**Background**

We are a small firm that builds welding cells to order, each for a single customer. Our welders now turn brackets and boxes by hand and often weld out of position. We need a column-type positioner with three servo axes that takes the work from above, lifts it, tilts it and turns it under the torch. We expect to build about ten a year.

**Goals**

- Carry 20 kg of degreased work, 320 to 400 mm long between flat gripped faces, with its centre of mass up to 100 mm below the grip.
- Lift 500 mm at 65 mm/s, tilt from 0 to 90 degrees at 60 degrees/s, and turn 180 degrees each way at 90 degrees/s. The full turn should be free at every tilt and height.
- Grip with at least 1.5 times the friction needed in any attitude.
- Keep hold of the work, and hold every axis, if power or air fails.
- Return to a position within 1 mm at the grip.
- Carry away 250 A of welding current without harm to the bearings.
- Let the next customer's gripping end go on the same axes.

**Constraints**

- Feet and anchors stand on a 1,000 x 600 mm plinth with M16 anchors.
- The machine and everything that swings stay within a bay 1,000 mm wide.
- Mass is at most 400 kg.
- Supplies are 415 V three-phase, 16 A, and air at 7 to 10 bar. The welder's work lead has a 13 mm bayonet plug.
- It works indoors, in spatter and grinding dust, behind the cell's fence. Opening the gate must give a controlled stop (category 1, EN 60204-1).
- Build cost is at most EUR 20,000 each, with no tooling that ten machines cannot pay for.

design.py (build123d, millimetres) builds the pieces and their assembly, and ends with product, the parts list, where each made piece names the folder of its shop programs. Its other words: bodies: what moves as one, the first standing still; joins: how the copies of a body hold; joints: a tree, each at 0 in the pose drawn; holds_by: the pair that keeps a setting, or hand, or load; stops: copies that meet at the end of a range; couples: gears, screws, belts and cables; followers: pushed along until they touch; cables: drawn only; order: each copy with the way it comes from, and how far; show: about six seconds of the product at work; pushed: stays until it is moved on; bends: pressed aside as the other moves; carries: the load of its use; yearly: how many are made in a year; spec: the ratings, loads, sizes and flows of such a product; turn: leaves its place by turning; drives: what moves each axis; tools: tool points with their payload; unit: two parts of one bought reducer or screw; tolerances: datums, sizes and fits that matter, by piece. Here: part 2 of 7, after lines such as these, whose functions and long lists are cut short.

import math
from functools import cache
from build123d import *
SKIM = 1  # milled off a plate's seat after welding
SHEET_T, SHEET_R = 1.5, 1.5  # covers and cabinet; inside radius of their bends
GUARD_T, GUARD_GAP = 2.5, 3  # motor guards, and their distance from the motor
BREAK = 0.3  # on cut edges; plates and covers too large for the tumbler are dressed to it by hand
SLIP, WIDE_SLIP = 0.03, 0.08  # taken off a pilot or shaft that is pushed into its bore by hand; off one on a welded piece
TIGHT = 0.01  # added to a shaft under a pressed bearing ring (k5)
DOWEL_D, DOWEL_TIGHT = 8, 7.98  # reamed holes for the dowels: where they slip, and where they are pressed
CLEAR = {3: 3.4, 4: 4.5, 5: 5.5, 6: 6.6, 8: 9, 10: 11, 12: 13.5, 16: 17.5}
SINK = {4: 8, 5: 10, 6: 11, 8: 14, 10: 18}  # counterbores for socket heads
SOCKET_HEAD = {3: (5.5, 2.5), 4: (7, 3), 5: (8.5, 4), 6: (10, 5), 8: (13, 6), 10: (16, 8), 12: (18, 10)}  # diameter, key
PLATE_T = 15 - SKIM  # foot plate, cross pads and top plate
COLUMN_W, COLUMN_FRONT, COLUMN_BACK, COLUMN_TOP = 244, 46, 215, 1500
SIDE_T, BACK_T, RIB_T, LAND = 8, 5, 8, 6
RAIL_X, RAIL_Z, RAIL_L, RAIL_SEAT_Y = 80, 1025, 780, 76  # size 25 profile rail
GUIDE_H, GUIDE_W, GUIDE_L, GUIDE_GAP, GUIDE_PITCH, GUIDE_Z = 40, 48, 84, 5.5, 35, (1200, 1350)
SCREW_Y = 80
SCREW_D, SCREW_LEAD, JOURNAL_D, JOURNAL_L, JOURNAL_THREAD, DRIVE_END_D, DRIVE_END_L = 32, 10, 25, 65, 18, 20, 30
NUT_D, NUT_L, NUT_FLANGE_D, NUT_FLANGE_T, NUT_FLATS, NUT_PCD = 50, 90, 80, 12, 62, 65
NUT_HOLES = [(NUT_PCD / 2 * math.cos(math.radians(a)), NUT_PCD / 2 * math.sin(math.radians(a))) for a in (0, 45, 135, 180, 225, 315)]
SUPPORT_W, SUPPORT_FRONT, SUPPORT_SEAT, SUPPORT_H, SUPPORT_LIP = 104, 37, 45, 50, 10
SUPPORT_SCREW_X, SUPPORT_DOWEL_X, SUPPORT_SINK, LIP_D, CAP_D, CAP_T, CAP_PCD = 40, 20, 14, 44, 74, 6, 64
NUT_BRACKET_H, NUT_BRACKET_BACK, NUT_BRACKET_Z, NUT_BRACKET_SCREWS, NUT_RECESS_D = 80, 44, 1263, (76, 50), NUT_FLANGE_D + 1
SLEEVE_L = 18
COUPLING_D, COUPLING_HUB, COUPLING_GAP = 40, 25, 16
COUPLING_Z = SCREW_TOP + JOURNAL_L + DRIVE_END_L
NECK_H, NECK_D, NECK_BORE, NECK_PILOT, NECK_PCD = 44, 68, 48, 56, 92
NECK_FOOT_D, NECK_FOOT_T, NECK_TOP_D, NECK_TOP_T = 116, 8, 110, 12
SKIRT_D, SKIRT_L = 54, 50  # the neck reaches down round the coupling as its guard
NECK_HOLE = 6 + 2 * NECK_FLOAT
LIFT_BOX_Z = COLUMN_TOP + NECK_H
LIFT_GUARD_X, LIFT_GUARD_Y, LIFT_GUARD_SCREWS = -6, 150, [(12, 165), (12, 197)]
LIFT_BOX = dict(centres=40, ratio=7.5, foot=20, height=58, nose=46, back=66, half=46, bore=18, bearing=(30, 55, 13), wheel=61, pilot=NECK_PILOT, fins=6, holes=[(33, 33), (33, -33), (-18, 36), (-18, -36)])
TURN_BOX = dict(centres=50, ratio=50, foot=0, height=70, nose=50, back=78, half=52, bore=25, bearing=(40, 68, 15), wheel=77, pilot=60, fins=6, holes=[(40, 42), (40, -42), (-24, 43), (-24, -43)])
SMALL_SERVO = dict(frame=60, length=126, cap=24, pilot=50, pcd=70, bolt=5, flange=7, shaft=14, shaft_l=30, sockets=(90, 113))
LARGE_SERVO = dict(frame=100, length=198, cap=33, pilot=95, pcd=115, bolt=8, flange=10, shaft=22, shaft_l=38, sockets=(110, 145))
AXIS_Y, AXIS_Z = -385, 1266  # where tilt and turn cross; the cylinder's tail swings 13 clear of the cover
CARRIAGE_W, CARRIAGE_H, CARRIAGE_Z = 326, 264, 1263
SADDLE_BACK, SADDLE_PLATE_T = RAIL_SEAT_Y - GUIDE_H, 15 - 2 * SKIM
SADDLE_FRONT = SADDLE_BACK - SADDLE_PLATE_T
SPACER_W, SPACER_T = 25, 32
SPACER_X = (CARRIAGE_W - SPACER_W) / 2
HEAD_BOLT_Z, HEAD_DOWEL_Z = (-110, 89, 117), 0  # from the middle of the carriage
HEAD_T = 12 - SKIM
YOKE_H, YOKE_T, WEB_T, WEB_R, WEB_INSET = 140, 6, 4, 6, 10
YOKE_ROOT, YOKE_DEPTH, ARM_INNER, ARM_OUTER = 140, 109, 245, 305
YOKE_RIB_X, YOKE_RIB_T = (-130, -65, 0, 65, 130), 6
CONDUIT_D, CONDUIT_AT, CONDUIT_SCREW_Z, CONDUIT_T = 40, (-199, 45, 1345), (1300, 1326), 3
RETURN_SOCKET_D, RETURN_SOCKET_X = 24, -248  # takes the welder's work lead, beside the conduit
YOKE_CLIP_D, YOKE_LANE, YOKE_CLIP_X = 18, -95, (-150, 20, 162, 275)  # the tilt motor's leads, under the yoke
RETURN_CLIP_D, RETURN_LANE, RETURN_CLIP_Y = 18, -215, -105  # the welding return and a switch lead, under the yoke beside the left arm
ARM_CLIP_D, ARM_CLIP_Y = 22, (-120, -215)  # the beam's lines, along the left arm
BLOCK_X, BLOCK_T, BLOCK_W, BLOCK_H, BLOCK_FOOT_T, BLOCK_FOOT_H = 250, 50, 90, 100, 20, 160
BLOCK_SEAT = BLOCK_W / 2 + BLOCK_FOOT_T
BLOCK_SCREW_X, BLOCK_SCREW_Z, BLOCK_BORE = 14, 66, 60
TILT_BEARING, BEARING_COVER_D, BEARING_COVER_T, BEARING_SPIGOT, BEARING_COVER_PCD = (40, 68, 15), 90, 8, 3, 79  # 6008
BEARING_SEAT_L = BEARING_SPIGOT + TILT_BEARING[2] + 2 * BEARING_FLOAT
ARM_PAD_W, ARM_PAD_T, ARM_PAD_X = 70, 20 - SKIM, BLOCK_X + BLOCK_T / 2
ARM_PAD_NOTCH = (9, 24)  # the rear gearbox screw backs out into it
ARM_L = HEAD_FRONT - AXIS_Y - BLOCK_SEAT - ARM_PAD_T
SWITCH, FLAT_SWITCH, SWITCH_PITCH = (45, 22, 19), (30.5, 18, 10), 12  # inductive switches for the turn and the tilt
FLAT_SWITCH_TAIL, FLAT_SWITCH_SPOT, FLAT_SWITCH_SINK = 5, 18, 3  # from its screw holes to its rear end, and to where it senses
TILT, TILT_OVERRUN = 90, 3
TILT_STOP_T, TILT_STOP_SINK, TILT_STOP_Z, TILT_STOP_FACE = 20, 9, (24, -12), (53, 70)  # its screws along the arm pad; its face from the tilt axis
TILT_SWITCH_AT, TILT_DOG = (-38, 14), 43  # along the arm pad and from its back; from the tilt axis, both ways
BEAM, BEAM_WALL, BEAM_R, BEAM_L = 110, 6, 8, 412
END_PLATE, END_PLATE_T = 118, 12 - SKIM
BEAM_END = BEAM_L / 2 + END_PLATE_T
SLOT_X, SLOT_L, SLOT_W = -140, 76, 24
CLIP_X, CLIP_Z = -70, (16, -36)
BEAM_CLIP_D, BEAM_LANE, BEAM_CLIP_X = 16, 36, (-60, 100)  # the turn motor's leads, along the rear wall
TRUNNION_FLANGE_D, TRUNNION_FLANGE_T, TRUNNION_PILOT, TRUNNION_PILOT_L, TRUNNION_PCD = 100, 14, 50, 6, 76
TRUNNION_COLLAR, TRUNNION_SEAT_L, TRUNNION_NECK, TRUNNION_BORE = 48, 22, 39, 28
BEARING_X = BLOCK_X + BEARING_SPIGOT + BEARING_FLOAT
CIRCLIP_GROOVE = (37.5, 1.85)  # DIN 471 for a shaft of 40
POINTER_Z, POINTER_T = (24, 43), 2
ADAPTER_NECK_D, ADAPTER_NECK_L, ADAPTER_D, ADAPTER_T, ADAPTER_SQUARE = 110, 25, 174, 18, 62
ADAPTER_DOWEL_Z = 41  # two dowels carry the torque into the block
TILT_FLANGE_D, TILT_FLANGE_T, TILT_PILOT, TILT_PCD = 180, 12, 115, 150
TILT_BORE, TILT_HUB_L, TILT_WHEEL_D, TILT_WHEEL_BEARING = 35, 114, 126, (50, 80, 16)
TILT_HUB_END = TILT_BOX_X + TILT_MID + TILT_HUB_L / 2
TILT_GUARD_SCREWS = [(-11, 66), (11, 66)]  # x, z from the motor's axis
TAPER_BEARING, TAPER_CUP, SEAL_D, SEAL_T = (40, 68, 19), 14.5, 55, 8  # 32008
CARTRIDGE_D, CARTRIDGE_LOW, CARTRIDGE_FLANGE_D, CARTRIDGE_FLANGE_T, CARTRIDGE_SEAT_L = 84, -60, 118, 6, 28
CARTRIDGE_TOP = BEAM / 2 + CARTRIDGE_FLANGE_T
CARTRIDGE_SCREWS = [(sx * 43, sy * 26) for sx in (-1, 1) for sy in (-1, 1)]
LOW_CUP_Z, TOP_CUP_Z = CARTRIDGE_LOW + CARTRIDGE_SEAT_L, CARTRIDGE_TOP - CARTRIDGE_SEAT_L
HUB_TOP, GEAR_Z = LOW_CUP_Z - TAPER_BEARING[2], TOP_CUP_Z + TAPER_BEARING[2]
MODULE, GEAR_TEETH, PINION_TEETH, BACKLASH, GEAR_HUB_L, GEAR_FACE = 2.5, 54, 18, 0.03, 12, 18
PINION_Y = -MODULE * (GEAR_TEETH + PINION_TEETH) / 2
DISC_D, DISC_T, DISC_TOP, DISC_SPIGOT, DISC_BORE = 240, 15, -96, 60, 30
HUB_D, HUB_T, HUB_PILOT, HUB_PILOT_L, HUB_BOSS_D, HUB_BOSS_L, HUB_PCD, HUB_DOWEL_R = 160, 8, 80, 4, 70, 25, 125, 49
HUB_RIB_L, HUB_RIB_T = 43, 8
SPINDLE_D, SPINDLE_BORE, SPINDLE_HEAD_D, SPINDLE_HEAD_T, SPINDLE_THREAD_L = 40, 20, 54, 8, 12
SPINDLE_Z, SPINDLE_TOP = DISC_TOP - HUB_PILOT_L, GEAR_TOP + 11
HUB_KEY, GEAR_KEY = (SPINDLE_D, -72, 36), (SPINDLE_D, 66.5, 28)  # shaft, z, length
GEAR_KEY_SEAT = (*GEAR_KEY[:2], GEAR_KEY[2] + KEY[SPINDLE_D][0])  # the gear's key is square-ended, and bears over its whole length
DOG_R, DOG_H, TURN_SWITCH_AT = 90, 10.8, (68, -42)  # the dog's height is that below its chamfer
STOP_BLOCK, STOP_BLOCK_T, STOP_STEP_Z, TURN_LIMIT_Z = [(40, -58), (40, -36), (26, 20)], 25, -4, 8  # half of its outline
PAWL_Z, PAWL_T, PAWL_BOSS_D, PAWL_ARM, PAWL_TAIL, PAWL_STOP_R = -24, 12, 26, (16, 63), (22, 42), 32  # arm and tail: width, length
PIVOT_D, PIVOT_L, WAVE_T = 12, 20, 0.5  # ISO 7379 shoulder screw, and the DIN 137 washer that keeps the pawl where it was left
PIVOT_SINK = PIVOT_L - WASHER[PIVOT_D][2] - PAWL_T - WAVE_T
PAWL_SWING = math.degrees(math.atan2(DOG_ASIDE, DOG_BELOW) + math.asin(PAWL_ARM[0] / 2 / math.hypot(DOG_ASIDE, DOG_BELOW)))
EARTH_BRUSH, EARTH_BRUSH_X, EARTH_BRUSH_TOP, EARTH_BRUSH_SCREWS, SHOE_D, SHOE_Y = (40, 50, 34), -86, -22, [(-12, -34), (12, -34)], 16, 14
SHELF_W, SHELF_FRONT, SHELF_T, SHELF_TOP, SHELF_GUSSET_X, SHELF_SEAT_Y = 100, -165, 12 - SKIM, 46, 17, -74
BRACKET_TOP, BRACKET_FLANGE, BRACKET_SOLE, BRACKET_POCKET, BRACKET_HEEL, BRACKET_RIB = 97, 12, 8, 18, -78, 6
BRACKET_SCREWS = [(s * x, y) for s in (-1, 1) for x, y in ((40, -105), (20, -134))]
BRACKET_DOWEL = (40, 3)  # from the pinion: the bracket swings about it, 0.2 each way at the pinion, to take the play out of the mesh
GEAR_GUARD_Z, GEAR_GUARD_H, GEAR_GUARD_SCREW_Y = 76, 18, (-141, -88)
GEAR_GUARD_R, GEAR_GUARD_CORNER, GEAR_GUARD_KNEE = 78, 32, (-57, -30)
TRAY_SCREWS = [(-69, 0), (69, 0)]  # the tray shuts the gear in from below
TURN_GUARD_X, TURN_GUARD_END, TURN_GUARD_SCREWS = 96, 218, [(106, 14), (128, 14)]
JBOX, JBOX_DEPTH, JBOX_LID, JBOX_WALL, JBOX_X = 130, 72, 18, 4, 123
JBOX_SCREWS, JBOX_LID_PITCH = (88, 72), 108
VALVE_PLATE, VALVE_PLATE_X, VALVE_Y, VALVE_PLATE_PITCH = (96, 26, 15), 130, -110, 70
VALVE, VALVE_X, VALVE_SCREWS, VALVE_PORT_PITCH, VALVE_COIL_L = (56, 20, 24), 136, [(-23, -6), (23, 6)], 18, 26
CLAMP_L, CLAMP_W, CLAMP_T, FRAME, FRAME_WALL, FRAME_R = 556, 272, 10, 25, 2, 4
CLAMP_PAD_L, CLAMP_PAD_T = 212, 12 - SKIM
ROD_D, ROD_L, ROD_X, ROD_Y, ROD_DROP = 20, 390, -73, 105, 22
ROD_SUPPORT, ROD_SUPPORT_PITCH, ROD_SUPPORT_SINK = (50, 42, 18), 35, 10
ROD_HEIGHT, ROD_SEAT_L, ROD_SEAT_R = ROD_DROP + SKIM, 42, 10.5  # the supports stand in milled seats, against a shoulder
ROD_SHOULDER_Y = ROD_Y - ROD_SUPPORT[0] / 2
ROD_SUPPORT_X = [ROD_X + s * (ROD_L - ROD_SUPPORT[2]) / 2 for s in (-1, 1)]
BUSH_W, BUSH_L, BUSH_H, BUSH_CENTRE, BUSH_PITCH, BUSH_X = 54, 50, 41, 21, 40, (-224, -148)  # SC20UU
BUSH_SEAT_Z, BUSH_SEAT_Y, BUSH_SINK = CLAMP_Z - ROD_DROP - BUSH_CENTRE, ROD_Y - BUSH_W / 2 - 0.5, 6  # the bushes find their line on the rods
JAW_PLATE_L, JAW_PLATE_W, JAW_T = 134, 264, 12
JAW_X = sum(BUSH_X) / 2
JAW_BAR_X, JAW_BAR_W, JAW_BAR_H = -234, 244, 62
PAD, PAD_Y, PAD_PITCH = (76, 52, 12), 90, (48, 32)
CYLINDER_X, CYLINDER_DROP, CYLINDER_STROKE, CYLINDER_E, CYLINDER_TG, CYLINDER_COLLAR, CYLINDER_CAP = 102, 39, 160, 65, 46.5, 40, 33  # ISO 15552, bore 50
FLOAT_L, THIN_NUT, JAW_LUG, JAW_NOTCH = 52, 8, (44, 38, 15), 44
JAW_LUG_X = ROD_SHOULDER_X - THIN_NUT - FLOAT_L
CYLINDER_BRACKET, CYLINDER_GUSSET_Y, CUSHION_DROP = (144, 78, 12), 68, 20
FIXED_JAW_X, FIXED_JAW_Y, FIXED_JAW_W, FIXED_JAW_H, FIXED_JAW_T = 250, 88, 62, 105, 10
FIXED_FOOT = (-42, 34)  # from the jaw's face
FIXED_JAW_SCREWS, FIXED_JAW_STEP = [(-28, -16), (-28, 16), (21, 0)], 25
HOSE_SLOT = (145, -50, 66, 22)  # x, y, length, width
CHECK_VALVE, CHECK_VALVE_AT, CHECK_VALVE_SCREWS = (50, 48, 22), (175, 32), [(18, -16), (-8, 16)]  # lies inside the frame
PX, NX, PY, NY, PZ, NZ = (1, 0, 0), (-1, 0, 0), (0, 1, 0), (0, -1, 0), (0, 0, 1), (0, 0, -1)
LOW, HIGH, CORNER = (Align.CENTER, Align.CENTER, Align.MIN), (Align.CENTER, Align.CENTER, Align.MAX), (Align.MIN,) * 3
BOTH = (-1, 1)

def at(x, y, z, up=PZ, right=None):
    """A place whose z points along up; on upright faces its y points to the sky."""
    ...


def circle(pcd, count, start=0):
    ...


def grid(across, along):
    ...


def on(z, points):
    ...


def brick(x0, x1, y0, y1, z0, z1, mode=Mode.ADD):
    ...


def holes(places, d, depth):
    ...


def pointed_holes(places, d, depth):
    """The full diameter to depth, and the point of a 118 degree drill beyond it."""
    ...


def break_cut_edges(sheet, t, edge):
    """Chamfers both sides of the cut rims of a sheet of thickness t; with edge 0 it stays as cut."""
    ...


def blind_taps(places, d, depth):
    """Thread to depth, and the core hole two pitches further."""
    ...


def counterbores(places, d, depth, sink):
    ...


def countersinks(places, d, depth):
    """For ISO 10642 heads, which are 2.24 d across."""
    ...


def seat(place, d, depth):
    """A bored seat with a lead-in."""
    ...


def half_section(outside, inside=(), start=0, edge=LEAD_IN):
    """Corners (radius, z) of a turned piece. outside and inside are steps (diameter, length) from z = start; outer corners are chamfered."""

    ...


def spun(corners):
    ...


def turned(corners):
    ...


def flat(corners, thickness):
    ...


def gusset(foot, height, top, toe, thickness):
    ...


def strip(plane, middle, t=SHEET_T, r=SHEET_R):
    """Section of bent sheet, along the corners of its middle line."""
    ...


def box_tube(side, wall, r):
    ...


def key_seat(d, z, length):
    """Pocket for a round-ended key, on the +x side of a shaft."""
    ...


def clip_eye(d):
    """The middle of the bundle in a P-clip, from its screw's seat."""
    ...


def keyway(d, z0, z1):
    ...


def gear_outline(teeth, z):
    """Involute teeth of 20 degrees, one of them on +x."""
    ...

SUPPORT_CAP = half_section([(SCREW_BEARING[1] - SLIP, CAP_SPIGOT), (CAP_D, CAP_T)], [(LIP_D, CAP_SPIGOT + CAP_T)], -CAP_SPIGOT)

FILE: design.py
def make_support_cap():
    with BuildPart() as cap:
        revolve(spun(SUPPORT_CAP), Axis.Z)
        holes(on(CAP_T, circle(CAP_PCD, 4, 45)), CLEAR[5], CAP_T)
    return cap.part


BEARING_SLEEVE = half_section([(SCREW_D, SLEEVE_L)], [(JOURNAL_D + 0.25, SLEEVE_L)], edge=0.5)


def make_bearing_sleeve():
    return turned(BEARING_SLEEVE)


def make_nut_bracket():
    front = SADDLE_BACK - SCREW_Y
    with BuildPart() as bracket:
        brick(-SUPPORT_W / 2, SUPPORT_W / 2, front, NUT_BRACKET_BACK, 0, NUT_BRACKET_H)
        holes([at(0, 0, 0, NZ)], NUT_RECESS_D, NUT_FLANGE_T)  # the nut's flange lies flush, clear of the buffers' travel
        seat(at(0, 0, NUT_FLANGE_T, NZ), NUT_D, NUT_BRACKET_H)
        blind_taps([at(x, y, NUT_FLANGE_T, NZ) for x, y in NUT_HOLES], 8, 16)
        blind_taps([at(x, front, NUT_BRACKET_H / 2 + z, NY) for x, z in grid(*NUT_BRACKET_SCREWS)], 8, 19)
    return bracket.part


NECK_LOW = SKIRT_L + PLATE_T
NECK = half_section(
    [(SKIRT_D, NECK_LOW), (NECK_FOOT_D, NECK_FOOT_T), (NECK_D, NECK_H - NECK_FOOT_T - NECK_TOP_T), (NECK_TOP_D, NECK_TOP_T)],
    [(NECK_BORE, NECK_LOW + NECK_H - 4), (NECK_PILOT, 4)],
    -NECK_LOW,
)


def make_lift_neck():
    with BuildPart() as neck:
        revolve(spun(NECK), Axis.Z)
        holes(on(NECK_H, circle(NECK_PCD, 4)), SINK[6], NECK_TOP_T)  # the foot's screws and their key pass here
        holes(on(NECK_FOOT_T, circle(NECK_PCD, 4)), NECK_HOLE, NECK_FOOT_T)
        holes(on(NECK_H, LIFT_BOX["holes"]), 6, NECK_TOP_T)
    return neck.part


STUB_Z = COUPLING_Z + COUPLING_GAP
STUB_COLLAR_L = LIFT_BOX_Z + LIFT_BOX["foot"] - 1 - STUB_Z - COUPLING_HUB
STUB_L = COUPLING_HUB + STUB_COLLAR_L + LIFT_BOX["height"] + 1
STUB_SHAFT = half_section([(DRIVE_END_D - SLIP, COUPLING_HUB), (26, STUB_COLLAR_L), (LIFT_BOX["bore"] - SLIP, LIFT_BOX["height"] + 1)])
STUB_KEYS = [(DRIVE_END_D, COUPLING_HUB / 2, 20), (LIFT_BOX["bore"], STUB_L - 38, 32)]  # shaft, z, length


def make_stub_shaft():
    with BuildPart() as shaft:
        revolve(spun(STUB_SHAFT), Axis.Z)
        for key in STUB_KEYS:
            key_seat(*key)
        blind_taps([(0, 0, STUB_L)], 8, 16)
    return shaft.part


LIFT_MOTOR_Z = LIFT_BOX_Z + LIFT_BOX["foot"] + LIFT_BOX["height"] / 2


def make_lift_guard():
    """Stands on the top plate; y counts from its front edge."""
    roof = LIFT_MOTOR_Z + SMALL_SERVO["frame"] / 2 + GUARD_GAP + GUARD_T / 2 - COLUMN_TOP
    with BuildPart() as guard:
        extrude(strip(Plane.XZ, [(28, GUARD_T / 2), (0, GUARD_T / 2), (0, roof), (-68, roof), (-68, roof - 25)], GUARD_T, GUARD_T), amount=138, dir=PY)
        with BuildSketch(Plane.YZ):
            Polygon((62, -1), (140, -1), (140, 72), (100, 62), (62, 62), align=None)
            Polygon((72, roof + 2), (72, roof - 10), (130, roof - 32), (140, 72), (140, roof + 2), align=None)
        extrude(amount=30, both=True, mode=Mode.SUBTRACT)
        brick(-70, -10, 72, 140, 0, roof + 2, Mode.SUBTRACT)
        holes([(x - LIFT_GUARD_X, y - LIFT_GUARD_Y, GUARD_T) for x, y in LIFT_GUARD_SCREWS], CLEAR[5], GUARD_T)
    return guard.part


# ================================================================== carriage
HEAD_BOLTS = [(s * SPACER_X, z) for s in BOTH for z in HEAD_BOLT_Z]
HEAD_DOWELS = [(s * SPACER_X, HEAD_DOWEL_Z) for s in BOTH]
GUIDE_SCREWS = [(s * RAIL_X + dx, z - CARRIAGE_Z + dz) for s in BOTH for z in GUIDE_Z for dx, dz in grid(GUIDE_PITCH, GUIDE_PITCH)]
BRACKET_BOLTS = [(x, NUT_BRACKET_Z + NUT_BRACKET_H / 2 - CARRIAGE_Z + z) for x, z in grid(*NUT_BRACKET_SCREWS)]


def make_saddle(edge=BREAK):
    with BuildPart() as saddle:
        with BuildSketch():
            RectangleRounded(CARRIAGE_W, CARRIAGE_H, 4)
            with Locations((0, -56)):
                RectangleRounded(80, 90, 15, mode=Mode.SUBTRACT)  # lightening window
        extrude(amount=SADDLE_PLATE_T)
        break_cut_edges(saddle, SADDLE_PLATE_T, edge)
        holes(on(SADDLE_PLATE_T, GUIDE_SCREWS), CLEAR[6], SADDLE_PLATE_T)
        holes(on(SADDLE_PLATE_T, BRACKET_BOLTS), CLEAR[8], SADDLE_PLATE_T)
        holes(on(SADDLE_PLATE_T, HEAD_BOLTS), 10, SADDLE_PLATE_T)
        holes(on(SADDLE_PLATE_T, HEAD_DOWELS), DOWEL_TIGHT, SADDLE_PLATE_T)
    return saddle.part


def make_carriage_spacer():
    with BuildPart() as bar:
        Box(SPACER_W, CARRIAGE_H, SPACER_T, align=LOW)
        holes([(0, z, SPACER_T) for z in HEAD_BOLT_Z], CLEAR[10], SPACER_T)
        holes([(0, HEAD_DOWEL_Z, SPACER_T)], DOWEL_D, SPACER_T)
        blind_taps([at(-SPACER_W / 2, z - CARRIAGE_Z, SPACER_T / 2, NX) for z in CONDUIT_SCREW_Z], 6, 12)
    return bar.part


def make_head_plate(edge=BREAK):
    with BuildPart() as plate:
        with BuildSketch():
            RectangleRounded(CARRIAGE_W, CARRIAGE_H, 4)
            with Locations((0, AXIS_Z - CARRIAGE_Z)):
                RectangleRounded(200, 90, 20, mode=Mode.SUBTRACT)  # vents the yoke, and lets the torch in
        extrude(amount=HEAD_T)
        break_cut_edges(plate, HEAD_T, edge)
        holes(on(HEAD_T, HEAD_BOLTS), CLEAR[10], HEAD_T)
        holes(on(HEAD_T, HEAD_DOWELS), DOWEL_D, HEAD_T)
    return plate.part


# The yoke's plan, with y toward the head plate
YOKE_OUTSIDE = [(YOKE_ROOT, 0), (YOKE_ROOT, -24), (ARM_OUTER, -99), (ARM_OUTER, -ARM_L)]
YOKE_INSIDE = [(ARM_INNER, -ARM_L), (ARM_INNER, -165), (185, -YOKE_DEPTH)]
WEB_H = YOKE_H - 2 * YOKE_T
# Screws of the clips under the yoke, and the way from each to its bundle; the last of the tilt motor's stands in front of its lane
YOKE_CLIPS = [(x, YOKE_LANE - s * clip_eye(YOKE_CLIP_D)[0], (0, s, 0)) for x, s in zip(YOKE_CLIP_X, (-1, -1, -1, 1))]
RETURN_CLIP = (RETURN_LANE - clip_eye(RETURN_CLIP_D)[0], RETURN_CLIP_Y, PX)
ARM_WEB_X = ARM_OUTER - WEB_INSET + WEB_T / 2


def make_yoke_plate(edge=BREAK):
    half = YOKE_OUTSIDE + YOKE_INSIDE
    with BuildPart() as plate:
        add(flat((half + [(-x, y) for x, y in half[::-1]])[::-1], YOKE_T))
        break_cut_edges(plate, YOKE_T, edge)
        holes([(x, y, YOKE_T) for x, y, _ in YOKE_CLIPS + [RETURN_CLIP]], 5, YOKE_T)
    return plate.part


def make_inner_web():
    half = [(ARM_INNER + WEB_INSET, -ARM_L), (ARM_INNER + WEB_INSET, -161), (189, WEB_INSET - YOKE_DEPTH)]
    with BuildPart() as web:
        extrude(strip(Plane.XY, half + [(-x, y) for x, y in half[::-1]], WEB_T, WEB_R), amount=WEB_H / 2, both=True)
    return web.part


def make_outer_web():
    root, arm = YOKE_ROOT - WEB_INSET, ARM_OUTER - WEB_INSET
    with BuildPart() as web:
        extrude(strip(Plane.XY, [(root, 0), (root, -30), (arm, -105), (arm, -ARM_L)], WEB_T, WEB_R), amount=WEB_H / 2, both=True)
        holes([at(ARM_WEB_X, y, -clip_eye(ARM_CLIP_D)[0], PX) for y in ARM_CLIP_Y], 5, WEB_T)
    return web.part


def make_upper_rib():
    return gusset(92, 56, 40, 8, YOKE_RIB_T)


def make_lower_rib():
    return gusset(80, 38, 45, 8, YOKE_RIB_T)


BLOCK_SCREWS = grid(2 * BLOCK_SCREW_X, 2 * BLOCK_SCREW_Z)  # x from the block's middle, z


def make_arm_pad():
    with BuildPart() as pad:
        Box(ARM_PAD_W, BLOCK_FOOT_H, ARM_PAD_T, align=LOW)
        with BuildSketch():
            with Locations((ARM_PAD_W / 2, 0)):
                RectangleRounded(2 * ARM_PAD_NOTCH[0], ARM_PAD_NOTCH[1], 4)
        extrude(amount=ARM_PAD_T, mode=Mode.SUBTRACT)
        holes(on(ARM_PAD_T, BLOCK_SCREWS), 10, ARM_PAD_T)
        holes([(0, s * BLOCK_SCREW_Z, ARM_PAD_T) for s in BOTH], DOWEL_TIGHT, ARM_PAD_T)
        blind_taps([at(-ARM_PAD_W / 2, TILT_SWITCH_AT[0] + s * SWITCH_PITCH / 2, TILT_SWITCH_AT[1], NX) for s in BOTH], 3, 8)
        blind_taps([at(-ARM_PAD_W / 2, z, ARM_PAD_T / 2, NX) for z in TILT_STOP_Z], 8, 17)
    return pad.part


TILT_STOP_SCREWS = [(-BLOCK_SEAT - ARM_PAD_T / 2, z) for z in TILT_STOP_Z]


def make_tilt_stop():
    """The origin is the tilt axis, and the arm pad lies on -x. The screw head's push passes between its two screws."""
    angle, head, back, toe = math.radians(45 - TILT_OVERRUN), SOCKET_HEAD[10][0] / 2, -BLOCK_SEAT - ARM_PAD_T, TILT_STOP_Z[1] - 10
    face = [(-r * math.cos(angle) - head * math.sin(angle), r * math.sin(angle) - head * math.cos(angle)) for r in TILT_STOP_FACE]
    with BuildPart() as stop:
        add(flat([*face, (back, face[1][1]), (back, toe), (-BLOCK_SEAT, toe), (-BLOCK_SEAT, -5)], TILT_STOP_T))
        counterbores(on(TILT_STOP_T, TILT_STOP_SCREWS), 8, TILT_STOP_T, TILT_STOP_SINK)
    return stop.part


def make_conduit_bracket():
    """x counts from the spacer's side, z from the top of the shelf."""
    x, y, z = CONDUIT_AT
    screw_y = SADDLE_FRONT - SPACER_T / 2
    with BuildPart() as bracket:
        extrude(strip(Plane.XZ.offset(15 - screw_y), [(-CONDUIT_T / 2, -58), (-CONDUIT_T / 2, -CONDUIT_T / 2), (RETURN_SOCKET_X + CARRIAGE_W / 2 - 22, -CONDUIT_T / 2)], CONDUIT_T, CONDUIT_T), amount=y + 47 - screw_y, dir=PY)
        holes([(x + CARRIAGE_W / 2, y, 0)], CONDUIT_D + 0.5, CONDUIT_T)
        holes([(RETURN_SOCKET_X + CARRIAGE_W / 2, y, 0)], RETURN_SOCKET_D + 0.5, CONDUIT_T)
        holes([at(-CONDUIT_T, screw_y, level - z, NX) for level in CONDUIT_SCREW_Z], CLEAR[6], CONDUIT_T)
    return bracket.part


# ================================================================== tilt
def make_bearing_block():
    """z = 0 is the outer face, and the foot lies on +y."""
    with BuildPart() as block:
        with BuildSketch() as outline:
            Rectangle(BLOCK_H, BLOCK_W)
            with Locations((0, BLOCK_W / 2)):
                Rectangle(BLOCK_FOOT_H, BLOCK_FOOT_T, align=(Align.CENTER, Align.MIN))
            fillet([v for v in outline.vertices().group_by(Axis.Y)[1] if abs(v.X) < BLOCK_H / 2 + 1], 8)
            chamfer(outline.vertices().group_by(Axis.Y)[0], 2)
        extrude(amount=BLOCK_T)
        seat((0, 0, BLOCK_T), TILT_BEARING[1], BEARING_SEAT_L)
        seat(at(0, 0, 0, NZ), BLOCK_BORE, BLOCK_T)
        blind_taps(on(BLOCK_T, circle(BEARING_COVER_PCD, 4, 45)), 5, 10)
        blind_taps([at(x, y, 0, NZ) for x, y in grid(ADAPTER_SQUARE, ADAPTER_SQUARE)], 8, 17)
        pointed_holes([at(s * ADAPTER_DOWEL_Z, 0, 0, NZ) for s in BOTH], DOWEL_TIGHT, 12)
        holes([at(z, BLOCK_SEAT, BLOCK_T / 2 + x, PY) for x, z in BLOCK_SCREWS], CLEAR[10], BLOCK_FOOT_T)
        holes([at(s * BLOCK_SCREW_Z, BLOCK_SEAT, BLOCK_T / 2, PY) for s in BOTH], DOWEL_D, BLOCK_FOOT_T)
    return block.part


BEARING_COVER = half_section([(TILT_BEARING[1] - SLIP, BEARING_SPIGOT), (BEARING_COVER_D, BEARING_COVER_T)], [(BLOCK_BORE, BEARING_SPIGOT), (TRUNNION_COLLAR + 1, BEARING_COVER_T)], -BEARING_SPIGOT)


def make_bearing_cover():
    with BuildPart() as cover:
        revolve(spun(BEARING_COVER), Axis.Z)
        holes(on(BEARING_COVER_T, circle(BEARING_COVER_PCD, 4, 45)), CLEAR[5], BEARING_COVER_T)
    return cover.part


# Trunnions: z = 0 is the face of the beam's end plate
TRUNNION_ROOT = [(TRUNNION_PILOT - SLIP, TRUNNION_PILOT_L), (TRUNNION_FLANGE_D, TRUNNION_FLANGE_T), (TRUNNION_COLLAR, BEARING_X - BEAM_END - TRUNNION_FLANGE_T), (TILT_BEARING[0] + TIGHT, TRUNNION_SEAT_L)]
IDLE_END, DRIVE_END = BLOCK_X + BLOCK_T - BEAM_END, TILT_HUB_END - 1 - BEAM_END
SEAT_END, GROOVE_Z = BEARING_X - BEAM_END + TRUNNION_SEAT_L, BEARING_X - BEAM_END + TILT_BEARING[2]
IDLE_TRUNNION = half_section(TRUNNION_ROOT + [(TRUNNION_NECK, IDLE_END - SEAT_END)], [(TRUNNION_BORE, IDLE_END + TRUNNION_PILOT_L)], -TRUNNION_PILOT_L)
DRIVE_TRUNNION = half_section(TRUNNION_ROOT + [(TRUNNION_NECK, DRIVE_END - TILT_HUB_L + 1 - SEAT_END), (TILT_BORE - SLIP, TILT_HUB_L - 1)], start=-TRUNNION_PILOT_L)
TILT_KEY = (TILT_BORE, DRIVE_END - 62, 70)
TRUNNION_SCREWS, TRUNNION_DOWEL = circle(TRUNNION_PCD, 6), (0, TRUNNION_PCD / 2)


def trunnion(corners):
    with BuildPart() as shaft:
        revolve(spun(corners), Axis.Z)
        groove, width = CIRCLIP_GROOVE
        revolve(spun([(groove / 2, GROOVE_Z), (groove, GROOVE_Z), (groove, GROOVE_Z + width), (groove / 2, GROOVE_Z + width)]), Axis.Z, mode=Mode.SUBTRACT)
        counterbores(on(TRUNNION_FLANGE_T, TRUNNION_SCREWS), 8, TRUNNION_FLANGE_T, 8)
        holes(on(TRUNNION_FLANGE_T, [TRUNNION_DOWEL]), DOWEL_D, TRUNNION_FLANGE_T)
    return shaft.part


def make_idle_trunnion():
    return trunnion(IDLE_TRUNNION)


def make_drive_trunnion():
    with BuildPart() as shaft:
        add(trunnion(DRIVE_TRUNNION))
        key_seat(*TILT_KEY)
        blind_taps([(0, 0, DRIVE_END)], 10, 22)
    return shaft.part


ADAPTER_L, ADAPTER_RECESS = ADAPTER_NECK_L + ADAPTER_T, 5
ADAPTER = half_section([(BLOCK_BORE - SLIP, 4), (ADAPTER_NECK_D, ADAPTER_NECK_L), (ADAPTER_D, ADAPTER_T)], [(50, ADAPTER_L + 4 - ADAPTER_RECESS), (TILT_PILOT, ADAPTER_RECESS)], -4)
ADAPTER_GRIP = 22


def make_gearbox_adapter():
    floor = ADAPTER_L - ADAPTER_RECESS
    with BuildPart() as adapter:
        revolve(spun(ADAPTER), Axis.Z)
        counterbores(on(floor, grid(ADAPTER_SQUARE, ADAPTER_SQUARE)), 8, floor, floor - ADAPTER_GRIP)
        holes(on(ADAPTER_L, circle(TILT_PCD, 6)), CLEAR[8], ADAPTER_T)
        holes([(0, s * ADAPTER_DOWEL_Z, floor) for s in BOTH], DOWEL_D, floor)
    return adapter.part


END_WASHER_T = 8
END_WASHER = half_section([(48, END_WASHER_T)], [(CLEAR[10], END_WASHER_T)])
END_WASHER[4:6] = [(11.2, END_WASHER_T), (CLEAR[10] / 2, END_WASHER_T - 11.2 + CLEAR[10] / 2)]  # countersink for an ISO 10642 M10 head


def make_end_washer():
    return turned(END_WASHER)


def make_tilt_guard():
    """The origin is the middle of the motor's flange face; the motor points to +y."""
    roof, wall = LARGE_SERVO["frame"] / 2 + GUARD_GAP + GUARD_T / 2, 60
    with BuildPart() as guard:
        extrude(strip(Plane.XZ.offset(-24), [(-30, roof), (wall, roof), (wall, -64)], GUARD_T, GUARD_T), amount=156, dir=PY)
        with BuildSketch(Plane.YZ):
            Polygon((24, roof + 2), (24, -52), (90, -64), (162, -40), (180, 24), (66, roof - 12), (66, roof + 2), align=None)
        extrude(amount=2 * wall, both=True, mode=Mode.INTERSECT)
        extrude(strip(Plane.YZ, [(30, roof), (GUARD_T / 2, roof), (GUARD_T / 2, roof + 18)], GUARD_T, GUARD_T), amount=22, both=True)
        holes([at(x, GUARD_T, z, PY) for x, z in TILT_GUARD_SCREWS], CLEAR[4], GUARD_T)
    return guard.part


# ================================================================== beam
JBOX_FIXINGS = [(JBOX_X + x, z) for x, z in grid(*JBOX_SCREWS)]
TURN_SWITCH_SCREWS = [(TURN_SWITCH_AT[0] + s * SWITCH_PITCH / 2, TURN_SWITCH_AT[1]) for s in BOTH]
BEAM_CLIP_Z = BEAM_LANE - clip_eye(BEAM_CLIP_D)[0]


def make_beam_tube():
    half = BEAM / 2
    with BuildPart() as tube:
        extrude(box_tube(BEAM, BEAM_WALL, BEAM_R), amount=BEAM_L / 2, both=True)
        holes([(0, 0, half)], CARTRIDGE_D, BEAM)
        with BuildSketch(Plane.XZ):  # the cables leave by these slots
            with Locations((SLOT_X, 0)):
                SlotOverall(SLOT_L, SLOT_W)
        extrude(amount=half, both=True, mode=Mode.SUBTRACT)
        holes(on(half, CARTRIDGE_SCREWS), 6, BEAM_WALL)
        holes(on(half, TURN_GUARD_SCREWS), 5, BEAM_WALL)
        holes(on(half, TRAY_SCREWS), 4, BEAM_WALL)
        holes([at(x, -half, z, NY) for x, z in JBOX_FIXINGS] + [at(CLIP_X, -half, z, NY) for z in CLIP_Z], 5, BEAM_WALL)
        holes([at(x, half, z, PY) for x, z in TURN_SWITCH_SCREWS], 3, BEAM_WALL)
        holes([at(x, half, BEAM_CLIP_Z, PY) for x in BEAM_CLIP_X], 5, BEAM_WALL)
        holes([at(EARTH_BRUSH_X + x, half, z, PY) for x, z in EARTH_BRUSH_SCREWS], 6, BEAM_WALL)
    return tube.part


def make_beam_end_plate():
    with BuildPart() as plate:
        with BuildSketch():
            RectangleRounded(END_PLATE, END_PLATE, BEAM_R)
        extrude(amount=END_PLATE_T)
        seat((0, 0, END_PLATE_T), TRUNNION_PILOT, END_PLATE_T)
        holes(on(END_PLATE_T, TRUNNION_SCREWS), 8, END_PLATE_T)
        holes(on(END_PLATE_T, [TRUNNION_DOWEL]), DOWEL_TIGHT, END_PLATE_T)
        holes(on(END_PLATE_T, grid(2 * TILT_DOG, 2 * TILT_DOG)), 10, END_PLATE_T)  # the dogs take the upper front one and the lower rear one
        blind_taps([at(-END_PLATE / 2, z, END_PLATE_T / 2, NX) for z in POINTER_Z], 4, 6)
    return plate.part


def make_pointer():
    low, high = POINTER_Z
    mid = (low + high) / 2
    with BuildPart() as pointer:
        add(flat([(-6, low - 7), (7, low - 7), (7, high + 7), (-6, high + 7), (-6, mid + 6), (-22, mid + 1), (-22, mid - 1), (-6, mid - 6)], POINTER_T))
        holes([(0, z, POINTER_T) for z in POINTER_Z], CLEAR[4], POINTER_T)
    return pointer.part


PAWL_STOPS = [tuple(Vector(s * (PAWL_ARM[0] + SOCKET_HEAD[10][0]) / 2, -PAWL_STOP_R).rotate(Axis.Z, s * PAWL_SWING) + Vector(0, PAWL_Z))[:2] for s in BOTH]
STOP_STEP = STOP_BLOCK_T - FLAT_SWITCH[2]


def make_stop_block():
    """Drawn as seen from behind; the limit switch lies flush in its step."""
    (half, _), _, (_, top) = STOP_BLOCK
    with BuildPart() as block:
        add(flat(STOP_BLOCK + [(-x, z) for x, z in STOP_BLOCK[::-1]], STOP_BLOCK_T))
        brick(-half, half, STOP_STEP_Z, top, STOP_STEP, STOP_BLOCK_T, Mode.SUBTRACT)
        holes(on(STOP_BLOCK_T, [(0, PAWL_Z), *PAWL_STOPS]), 10, STOP_BLOCK_T)
        holes([(0, PAWL_Z, STOP_BLOCK_T)], PIVOT_D, PIVOT_SINK)
        blind_taps([(-FLAT_SWITCH_SPOT, TURN_LIMIT_Z + s * SWITCH_PITCH / 2, STOP_STEP) for s in BOTH], 3, 8)
    return block.part


def make_stop_pawl():
    with BuildPart() as pawl:
        with BuildSketch():
            Circle(PAWL_BOSS_D / 2)
            with Locations((0, -PAWL_ARM[1] / 2)):
                SlotCenterToCenter(PAWL_ARM[1], PAWL_ARM[0], rotation=90)
            RectangleRounded(*PAWL_TAIL, 3, align=(Align.CENTER, Align.MIN))
        extrude(amount=PAWL_T)
        holes([(0, 0, PAWL_T)], PIVOT_D, PAWL_T)
    return pawl.part


def make_shelf():
    """y counts from the pinion's axis."""
    with BuildPart() as shelf:
        brick(-SHELF_W / 2, SHELF_W / 2, SHELF_FRONT - PINION_Y, -BEAM / 2 - PINION_Y, 0, SHELF_T + SKIM)
        brick(-SHELF_W / 2, SHELF_W / 2, SHELF_FRONT - PINION_Y, SHELF_SEAT_Y - PINION_Y, SHELF_T, SHELF_T + SKIM, Mode.SUBTRACT)
        holes([(x, y - PINION_Y, SHELF_T) for x, y in BRACKET_SCREWS], 8, SHELF_T)
        holes([(*BRACKET_DOWEL, SHELF_T)], DOWEL_TIGHT, SHELF_T)
    return shelf.part


def make_shelf_gusset():
    return gusset(102, 34, 12, 6, YOKE_RIB_T)


BRACKET_H, BRACKET_GRIP = BRACKET_TOP - SHELF_TOP, 30
TURN_BOX_SCREWS = [(y, -x) for x, y in TURN_BOX["holes"]]  # the gearbox stands with its nose to the front
BRACKET_BAYS = [(-SHELF_W / 2 - 10, -SHELF_GUSSET_X - BRACKET_RIB / 2), (BRACKET_RIB / 2 - SHELF_GUSSET_X, SHELF_GUSSET_X - BRACKET_RIB / 2), (SHELF_GUSSET_X + BRACKET_RIB / 2, SHELF_W / 2 + 10)]


def make_turn_bracket():
    """The pinion's axis is the origin."""
    half, front, back = SHELF_W / 2, SHELF_FRONT - PINION_Y, -BEAM / 2 - PINION_Y
    with BuildPart() as bracket:
        brick(-half, half, front, back, 0, BRACKET_H)
        brick(-half, half, BRACKET_HEEL - PINION_Y, back, 0, BRACKET_H - BRACKET_FLANGE, Mode.SUBTRACT)  # the gear turns under this flange
        with BuildSketch(Plane.XZ.offset(-front)):  # three pockets leave two ribs
            for left, right in BRACKET_BAYS:
                with Locations(((left + right) / 2, BRACKET_SOLE)):
                    RectangleRounded(right - left, BRACKET_H - BRACKET_SOLE - BRACKET_FLANGE, 5.5, align=(Align.CENTER, Align.MIN))
        extrude(amount=BRACKET_POCKET, dir=PY, mode=Mode.SUBTRACT)
        seat((0, 0, BRACKET_H), TURN_BOX["pilot"], BRACKET_H)
        counterbores([(x, y - PINION_Y, BRACKET_H) for x, y in BRACKET_SCREWS], 8, BRACKET_H, BRACKET_H - BRACKET_GRIP)
        blind_taps(on(BRACKET_H, [p for p in TURN_BOX_SCREWS if p[1] < 0]), 6, 12)
        holes(on(BRACKET_H, [p for p in TURN_BOX_SCREWS if p[1] > 0]), 6, BRACKET_FLANGE)
        holes([at(*BRACKET_DOWEL, 0, NZ)], DOWEL_D, 12)
        blind_taps([at(s * half, y - PINION_Y, GEAR_GUARD_Z - SHELF_TOP, (s, 0, 0)) for s in BOTH for y in GEAR_GUARD_SCREW_Y], 4, 8)
    return bracket.part


GEAR_GUARD_PLAN = [(SHELF_W / 2 + SHEET_T / 2, GEAR_GUARD_KNEE[0]), (GEAR_GUARD_R, GEAR_GUARD_KNEE[1]), (GEAR_GUARD_R, GEAR_GUARD_CORNER), (GEAR_GUARD_CORNER, GEAR_GUARD_R)]


def make_gear_guard(edge=BREAK):
    """The right half; z counts from its screws. Behind the bracket's heel it reaches down to the shelf, and round the gear to the tray."""
    x, top = SHELF_W / 2 + SHEET_T / 2, GEAR_GUARD_H / 2
    shelf, tray = SHELF_TOP + SKIM - GEAR_GUARD_Z, BEAM / 2 + SHEET_T + 0.5 - GEAR_GUARD_Z
    with BuildPart() as guard:
        extrude(strip(Plane.XY.offset(shelf), [(x, SHELF_FRONT + 4), *GEAR_GUARD_PLAN, (0.25, GEAR_GUARD_R)]), amount=top - shelf, dir=PZ)
        brick(0, SHELF_W, SHELF_FRONT, BRACKET_HEEL - 2, shelf, -top, Mode.SUBTRACT)
        brick(0, SHELF_W, GEAR_GUARD_KNEE[0] - 1.5, SHELF_W, shelf, tray, Mode.SUBTRACT)
        break_cut_edges(guard, SHEET_T, edge)
        holes([at(x + SHEET_T / 2, y, 0, PX) for y in GEAR_GUARD_SCREW_Y], CLEAR[4], SHEET_T)
    return guard.part


def make_left_gear_guard(edge=BREAK):
    with BuildPart() as guard:
        add(mirror(make_gear_guard(edge), Plane.YZ, mode=Mode.PRIVATE))
    return guard.part


def make_gear_guard_lid():
    half = [(SHELF_W / 2 + 0.5, -BEAM / 2 + 0.5), (SHELF_W / 2 + 0.5, GEAR_GUARD_PLAN[0][1]), *GEAR_GUARD_PLAN[1:]]
    with BuildPart() as lid:
        add(flat(half + [(-x, y) for x, y in half[::-1]], SHEET_T))
        holes([(0, 0, SHEET_T)], 62, SHEET_T)  # the lock nut stands in here
    return lid.part

def make_gear_tray():
    half = [(SHELF_W / 2 - 1, BRACKET_HEEL + 2), (SHELF_W / 2 - 1, GEAR_GUARD_KNEE[0]), *GEAR_GUARD_PLAN]
    with BuildPart() as tray:
        add(flat(half + [(-x, y) for x, y in half[::-1]], SHEET_T))
        holes([(0, 0, SHEET_T)], CARTRIDGE_FLANGE_D + 1, SHEET_T)
        holes(on(SHEET_T, TRAY_SCREWS), CLEAR[4], SHEET_T)
    return tray.part


TURN_MOTOR_Y, TURN_MOTOR_Z = PINION_Y + TURN_BOX["centres"], BRACKET_TOP + TURN_BOX["height"] / 2


def make_turn_guard():
    """x counts from its open end, y from the motor's axis, z from the top of the beam."""
    wall, length = SMALL_SERVO["frame"] / 2 + GUARD_GAP + GUARD_T / 2, TURN_GUARD_END - TURN_GUARD_X
    roof, corner = TURN_MOTOR_Z + wall - BEAM / 2, 1.5 * GUARD_T
    with BuildPart() as guard:
        extrude(strip(Plane.YZ, [(wall + 32, GUARD_T / 2), (wall, GUARD_T / 2), (wall, roof), (-wall, roof), (-wall, roof - 62)], GUARD_T, GUARD_T), amount=length - corner - 2, dir=PX)
        brick(42, length, 0, 3 * wall, 0, roof - 18, Mode.SUBTRACT)  # the motor's plugs stand here
        with BuildSketch(Plane.XZ):
            Polygon((length - 38, roof - 63), (length, roof - 63), (length, roof - 30), align=None)
        extrude(amount=2 * wall, mode=Mode.SUBTRACT)
        extrude(strip(Plane.XZ, [(length - 10, roof), (length, roof), (length, roof - 36), (length - 24, roof - 62)], GUARD_T, GUARD_T), amount=wall - corner - 1, both=True)
        holes([(x - TURN_GUARD_X, y - TURN_MOTOR_Y, GUARD_T) for x, y in TURN_GUARD_SCREWS], CLEAR[5], GUARD_T)
    return guard.part


def make_valve_plate():
    with BuildPart() as plate:
        Box(*VALVE_PLATE, align=LOW)
        counterbores([(s * VALVE_PLATE_PITCH / 2, 0, VALVE_PLATE[2]) for s in BOTH], 4, VALVE_PLATE[2], 6)
        holes([(VALVE_X - VALVE_PLATE_X + x, y, VALVE_PLATE[2]) for x, y in VALVE_SCREWS], 3, VALVE_PLATE[2])
    return plate.part


# ================================================================== spindle
CARTRIDGE = half_section(
    [(CARTRIDGE_D - SLIP, BEAM / 2 - CARTRIDGE_LOW), (CARTRIDGE_FLANGE_D, CARTRIDGE_FLANGE_T)],
    [(TAPER_BEARING[1], CARTRIDGE_SEAT_L), (61, TOP_CUP_Z - LOW_CUP_Z), (TAPER_BEARING[1], CARTRIDGE_SEAT_L)],
    CARTRIDGE_LOW,
)


def make_cartridge():
    with BuildPart() as housing:
        revolve(spun(CARTRIDGE), Axis.Z)
        countersinks(on(CARTRIDGE_TOP, CARTRIDGE_SCREWS), 6, CARTRIDGE_FLANGE_T)
    return housing.part


SPINDLE_SHANK_L = SPINDLE_TOP - SPINDLE_THREAD_L - SPINDLE_Z - SPINDLE_HEAD_T
SPINDLE = half_section([(SPINDLE_HEAD_D, SPINDLE_HEAD_T), (SPINDLE_D - SLIP, SPINDLE_SHANK_L), (SPINDLE_D, SPINDLE_THREAD_L)], [(SPINDLE_BORE, SPINDLE_TOP - SPINDLE_Z)], SPINDLE_Z)  # M40 x 1.5 at the top


def make_spindle():
    with BuildPart() as spindle:
        revolve(spun(SPINDLE), Axis.Z)
        key_seat(*HUB_KEY)
        key_seat(*GEAR_KEY_SEAT)
    return spindle.part


HUB_L = HUB_TOP - DISC_TOP
HUB = half_section([(HUB_PILOT - WIDE_SLIP, HUB_PILOT_L), (HUB_D, HUB_T), (HUB_BOSS_D, HUB_BOSS_L), (SEAL_D, HUB_L - HUB_T - HUB_BOSS_L)], [(SPINDLE_HEAD_D + 2, SPINDLE_HEAD_T), (SPINDLE_D, HUB_L + HUB_PILOT_L - SPINDLE_HEAD_T)], -HUB_PILOT_L)
HUB_SCREWS, HUB_DOWEL = circle(HUB_PCD, 6, 30), (0, HUB_DOWEL_R)


def make_spindle_hub():
    with BuildPart() as hub:
        revolve(spun(HUB), Axis.Z)
        keyway(SPINDLE_D, -HUB_PILOT_L, HUB_L)
        holes(on(HUB_T, HUB_SCREWS), CLEAR[8], HUB_T)
        holes(on(HUB_T, [HUB_DOWEL]), DOWEL_D, HUB_T)
    return hub.part


def make_hub_rib():
    return gusset(HUB_RIB_L, HUB_BOSS_L - 2, 12, 5, HUB_RIB_T)


DISC = half_section([(DISC_SPIGOT - SLIP, 4), (DISC_D, DISC_T)], [(DISC_BORE, DISC_T + 4 - HUB_PILOT_L - 1), (HUB_PILOT, HUB_PILOT_L + 1)], -4)


def make_rotary_disc():
    with BuildPart() as disc:
        revolve(spun(DISC), Axis.Z)
        holes(on(DISC_T, HUB_SCREWS), CLEAR[8], DISC_T)
        holes(on(DISC_T, [HUB_DOWEL]), DOWEL_D, DISC_T)
        holes([(0, -DOG_R, DISC_T)], 12, DISC_T)
    return disc.part


def tip_diameter(teeth):
    return MODULE * (teeth + 2)


def make_spindle_gear():
    with BuildPart() as gear:
        extrude(gear_outline(GEAR_TEETH, GEAR_HUB_L), amount=GEAR_FACE, dir=PZ)
        revolve(spun(half_section([(SEAL_D, GEAR_HUB_L + 2)])), Axis.Z)
        seat(at(0, 0, 0, NZ), SPINDLE_D, GEAR_HUB_L + GEAR_FACE)
        keyway(SPINDLE_D, 0, GEAR_HUB_L + GEAR_FACE)
    return gear.part


PINION_FACE, PINION_Z = GEAR_FACE + 2, GEAR_Z + GEAR_HUB_L - 1
PINION_COLLAR_L = BRACKET_TOP - 1 - PINION_Z - PINION_FACE
PINION_L = PINION_FACE + PINION_COLLAR_L + TURN_BOX["height"] + 1
PINION_STEM = [(32, PINION_COLLAR_L), (TURN_BOX["bore"] - SLIP, TURN_BOX["height"] + 1)]
PINION_KEY = (TURN_BOX["bore"], PINION_L - 45, 40)


def make_pinion_shaft():
    with BuildPart() as shaft:
        revolve(spun(half_section([(PINION_STEM[0][0], PINION_FACE + PINION_COLLAR_L), PINION_STEM[1]])), Axis.Z)
        extrude(gear_outline(PINION_TEETH, 0), amount=PINION_FACE, dir=PZ)
        key_seat(*PINION_KEY)
        blind_taps([(0, 0, PINION_L)], 10, 18)
    return shaft.part


# ================================================================== clamp
ROD_SUPPORT_SCREWS = [(x, s * ROD_Y + k * ROD_SUPPORT_PITCH / 2) for x in ROD_SUPPORT_X for s in BOTH for k in BOTH]


def fixed_jaw_screws(step=0):
    return [(FIXED_JAW_X - step * FIXED_JAW_STEP + x, s * FIXED_JAW_Y + y) for s in BOTH for x, y in FIXED_JAW_SCREWS]


def make_clamp_plate(edge=BREAK):
    """Drawn with its underside up."""
    x, y, length, width = HOSE_SLOT
    with BuildPart() as plate:
        with BuildSketch():
            RectangleRounded(CLAMP_L, CLAMP_W, 2)
            with Locations((x, -y)):
                SlotOverall(length, width, mode=Mode.SUBTRACT)
            with Locations((-190, 0), (-30, 0)):
                RectangleRounded(110, 150, 20, mode=Mode.SUBTRACT)  # lightening windows
        extrude(amount=CLAMP_T)
        holes([(CHECK_VALVE_AT[0] + dx, -CHECK_VALVE_AT[1] - dy, CLAMP_T) for dx, dy in CHECK_VALVE_SCREWS], 4, CLAMP_T)
        holes(on(CLAMP_T, ROD_SUPPORT_SCREWS), 6, CLAMP_T)
        holes(on(CLAMP_T, [p for step in range(3) for p in fixed_jaw_screws(step)]), 8, CLAMP_T)
        break_cut_edges(plate, CLAMP_T, edge)
        with BuildSketch(Plane.XY.offset(CLAMP_T)):
            with Locations(*[(seat_x, s * (ROD_SHOULDER_Y + CLAMP_W / 4)) for seat_x in ROD_SUPPORT_X for s in BOTH]):
                RectangleRounded(ROD_SEAT_L, CLAMP_W / 2, ROD_SEAT_R)
        extrude(amount=-SKIM, mode=Mode.SUBTRACT)
        if edge:  # the seats run out at the plate's rim, and are dressed again after milling
            floors = plate.edges().filter_by_position(Axis.Z, CLAMP_T - SKIM - 0.01, CLAMP_T - SKIM + 0.01)
            chamfer([e for e in floors if abs(e.center().Y) > CLAMP_W / 2 - 2 or abs(e.center().X) > CLAMP_L / 2 - 0.01], edge)
    return plate.part


def frame_tube(length):
    """Mitred at both ends; the long side is -y."""
    with BuildPart() as tube:
        extrude(box_tube(FRAME, FRAME_WALL, FRAME_R), amount=length / 2 + 1, both=True)
        with BuildSketch():
            Polygon((-length / 2 - 1, -FRAME / 2 - 1), (length / 2 + 1, -FRAME / 2 - 1), (length / 2 - FRAME - 1, FRAME / 2 + 1), (FRAME + 1 - length / 2, FRAME / 2 + 1), align=None)
        extrude(amount=FRAME, both=True, mode=Mode.INTERSECT)
        holes([at(0, FRAME / 2, 0, PY)], 4.5, 2 * FRAME_WALL)  # vent for welding
    return tube.part


def make_long_frame_tube():
    return frame_tube(CLAMP_L)


def make_short_frame_tube():
    return frame_tube(CLAMP_W)


def make_clamp_pad():
    with BuildPart() as pad:
        Box(CLAMP_PAD_L, CLAMP_W - 2 * FRAME_R, CLAMP_PAD_T, align=LOW)
        seat((0, 0, CLAMP_PAD_T), DISC_SPIGOT, CLAMP_PAD_T)
        holes(on(CLAMP_PAD_T, HUB_SCREWS), 8, CLAMP_PAD_T)
        holes(on(CLAMP_PAD_T, [HUB_DOWEL]), DOWEL_TIGHT, CLAMP_PAD_T)
    return pad.part


def make_cylinder_bracket():
    with BuildPart() as bracket:
        Box(*CYLINDER_BRACKET, align=LOW)
        seat((0, 0, CYLINDER_BRACKET[2]), CYLINDER_COLLAR, CYLINDER_BRACKET[2])
        holes(on(CYLINDER_BRACKET[2], grid(CYLINDER_TG, CYLINDER_TG)), CLEAR[8], CYLINDER_BRACKET[2])
    return bracket.part


def make_cylinder_gusset():
    with BuildPart() as rib:
        add(gusset(36, CYLINDER_BRACKET[1] - 2, 22, 40, RIB_T))
        holes([(CYLINDER_CAP / 2, CYLINDER_DROP + CUSHION_DROP, RIB_T)], 8, RIB_T)  # a driver reaches the cushion screw through here
    return rib.part


def make_rod_support():
    """The rod's axis is z; the seat lies on +y."""
    width, height, length = ROD_SUPPORT
    crown = ROD_HEIGHT - height
    with BuildPart() as block:
        brick(-width / 2, width / 2, crown, ROD_HEIGHT, 0, length)
        seat((0, 0, length), ROD_D, length)
        seat(at(0, 0, 0, NZ), ROD_D, length)
        counterbores([at(s * ROD_SUPPORT_PITCH / 2, crown, length / 2, NY) for s in BOTH], 6, height, ROD_SUPPORT_SINK)
        holes([at(0, crown, length / 2, NY)], 6, -crown)
    return block.part


BUSH_SCREWS = [(x + dx, s * ROD_Y + dy) for x in BUSH_X for s in BOTH for dx, dy in grid(BUSH_PITCH, BUSH_PITCH)]
PAD_SCREWS = [(s * PAD_Y + dy, dz) for s in BOTH for dy, dz in grid(*PAD_PITCH)]


def make_jaw_plate():
    with BuildPart() as plate:
        with BuildSketch():
            RectangleRounded(JAW_PLATE_L, JAW_PLATE_W, 3)
            with Locations((JAW_LUG_X - JAW_LUG[2] - JAW_X, 0)):
                Rectangle(JAW_PLATE_L, JAW_NOTCH, align=(Align.MIN, Align.CENTER), mode=Mode.SUBTRACT)  # room for the floating joint
        extrude(amount=JAW_T)
        for s in BOTH:  # seats of the ball bushes
            brick(-JAW_PLATE_L / 2, JAW_PLATE_L / 2, s * BUSH_SEAT_Y, s * JAW_PLATE_W / 2, JAW_T - SKIM, JAW_T, Mode.SUBTRACT)
        counterbores([at(x - JAW_X, y, 0, NZ) for x, y in BUSH_SCREWS], 6, JAW_T, BUSH_SINK)
    return plate.part


def make_jaw_lug():
    with BuildPart() as lug:
        Box(JAW_LUG[0] - 0.5, *JAW_LUG[1:], align=LOW)
        holes([(0, 0, JAW_LUG[2])], 16, JAW_LUG[2])  # M16 x 1.5
    return lug.part


def make_jaw_bar():
    """y counts from the middle of the pads."""
    with BuildPart() as bar:
        brick(-JAW_BAR_W / 2, JAW_BAR_W / 2, -PAD[1] / 2, JAW_BAR_H - PAD[1] / 2, 0, JAW_T)
        holes(on(JAW_T, PAD_SCREWS), 5, JAW_T)
    return bar.part


def make_jaw_pad():
    with BuildPart() as pad:
        Box(*PAD, align=LOW)
        counterbores(on(PAD[2], grid(*PAD_PITCH)), 5, PAD[2], 6)
    return pad.part


def make_fixed_jaw_foot():
    with BuildPart() as foot:
        brick(*FIXED_FOOT, -FIXED_JAW_W / 2, FIXED_JAW_W / 2, 0, FIXED_JAW_T)
        holes(on(FIXED_JAW_T, FIXED_JAW_SCREWS), CLEAR[8], FIXED_JAW_T)
    return foot.part
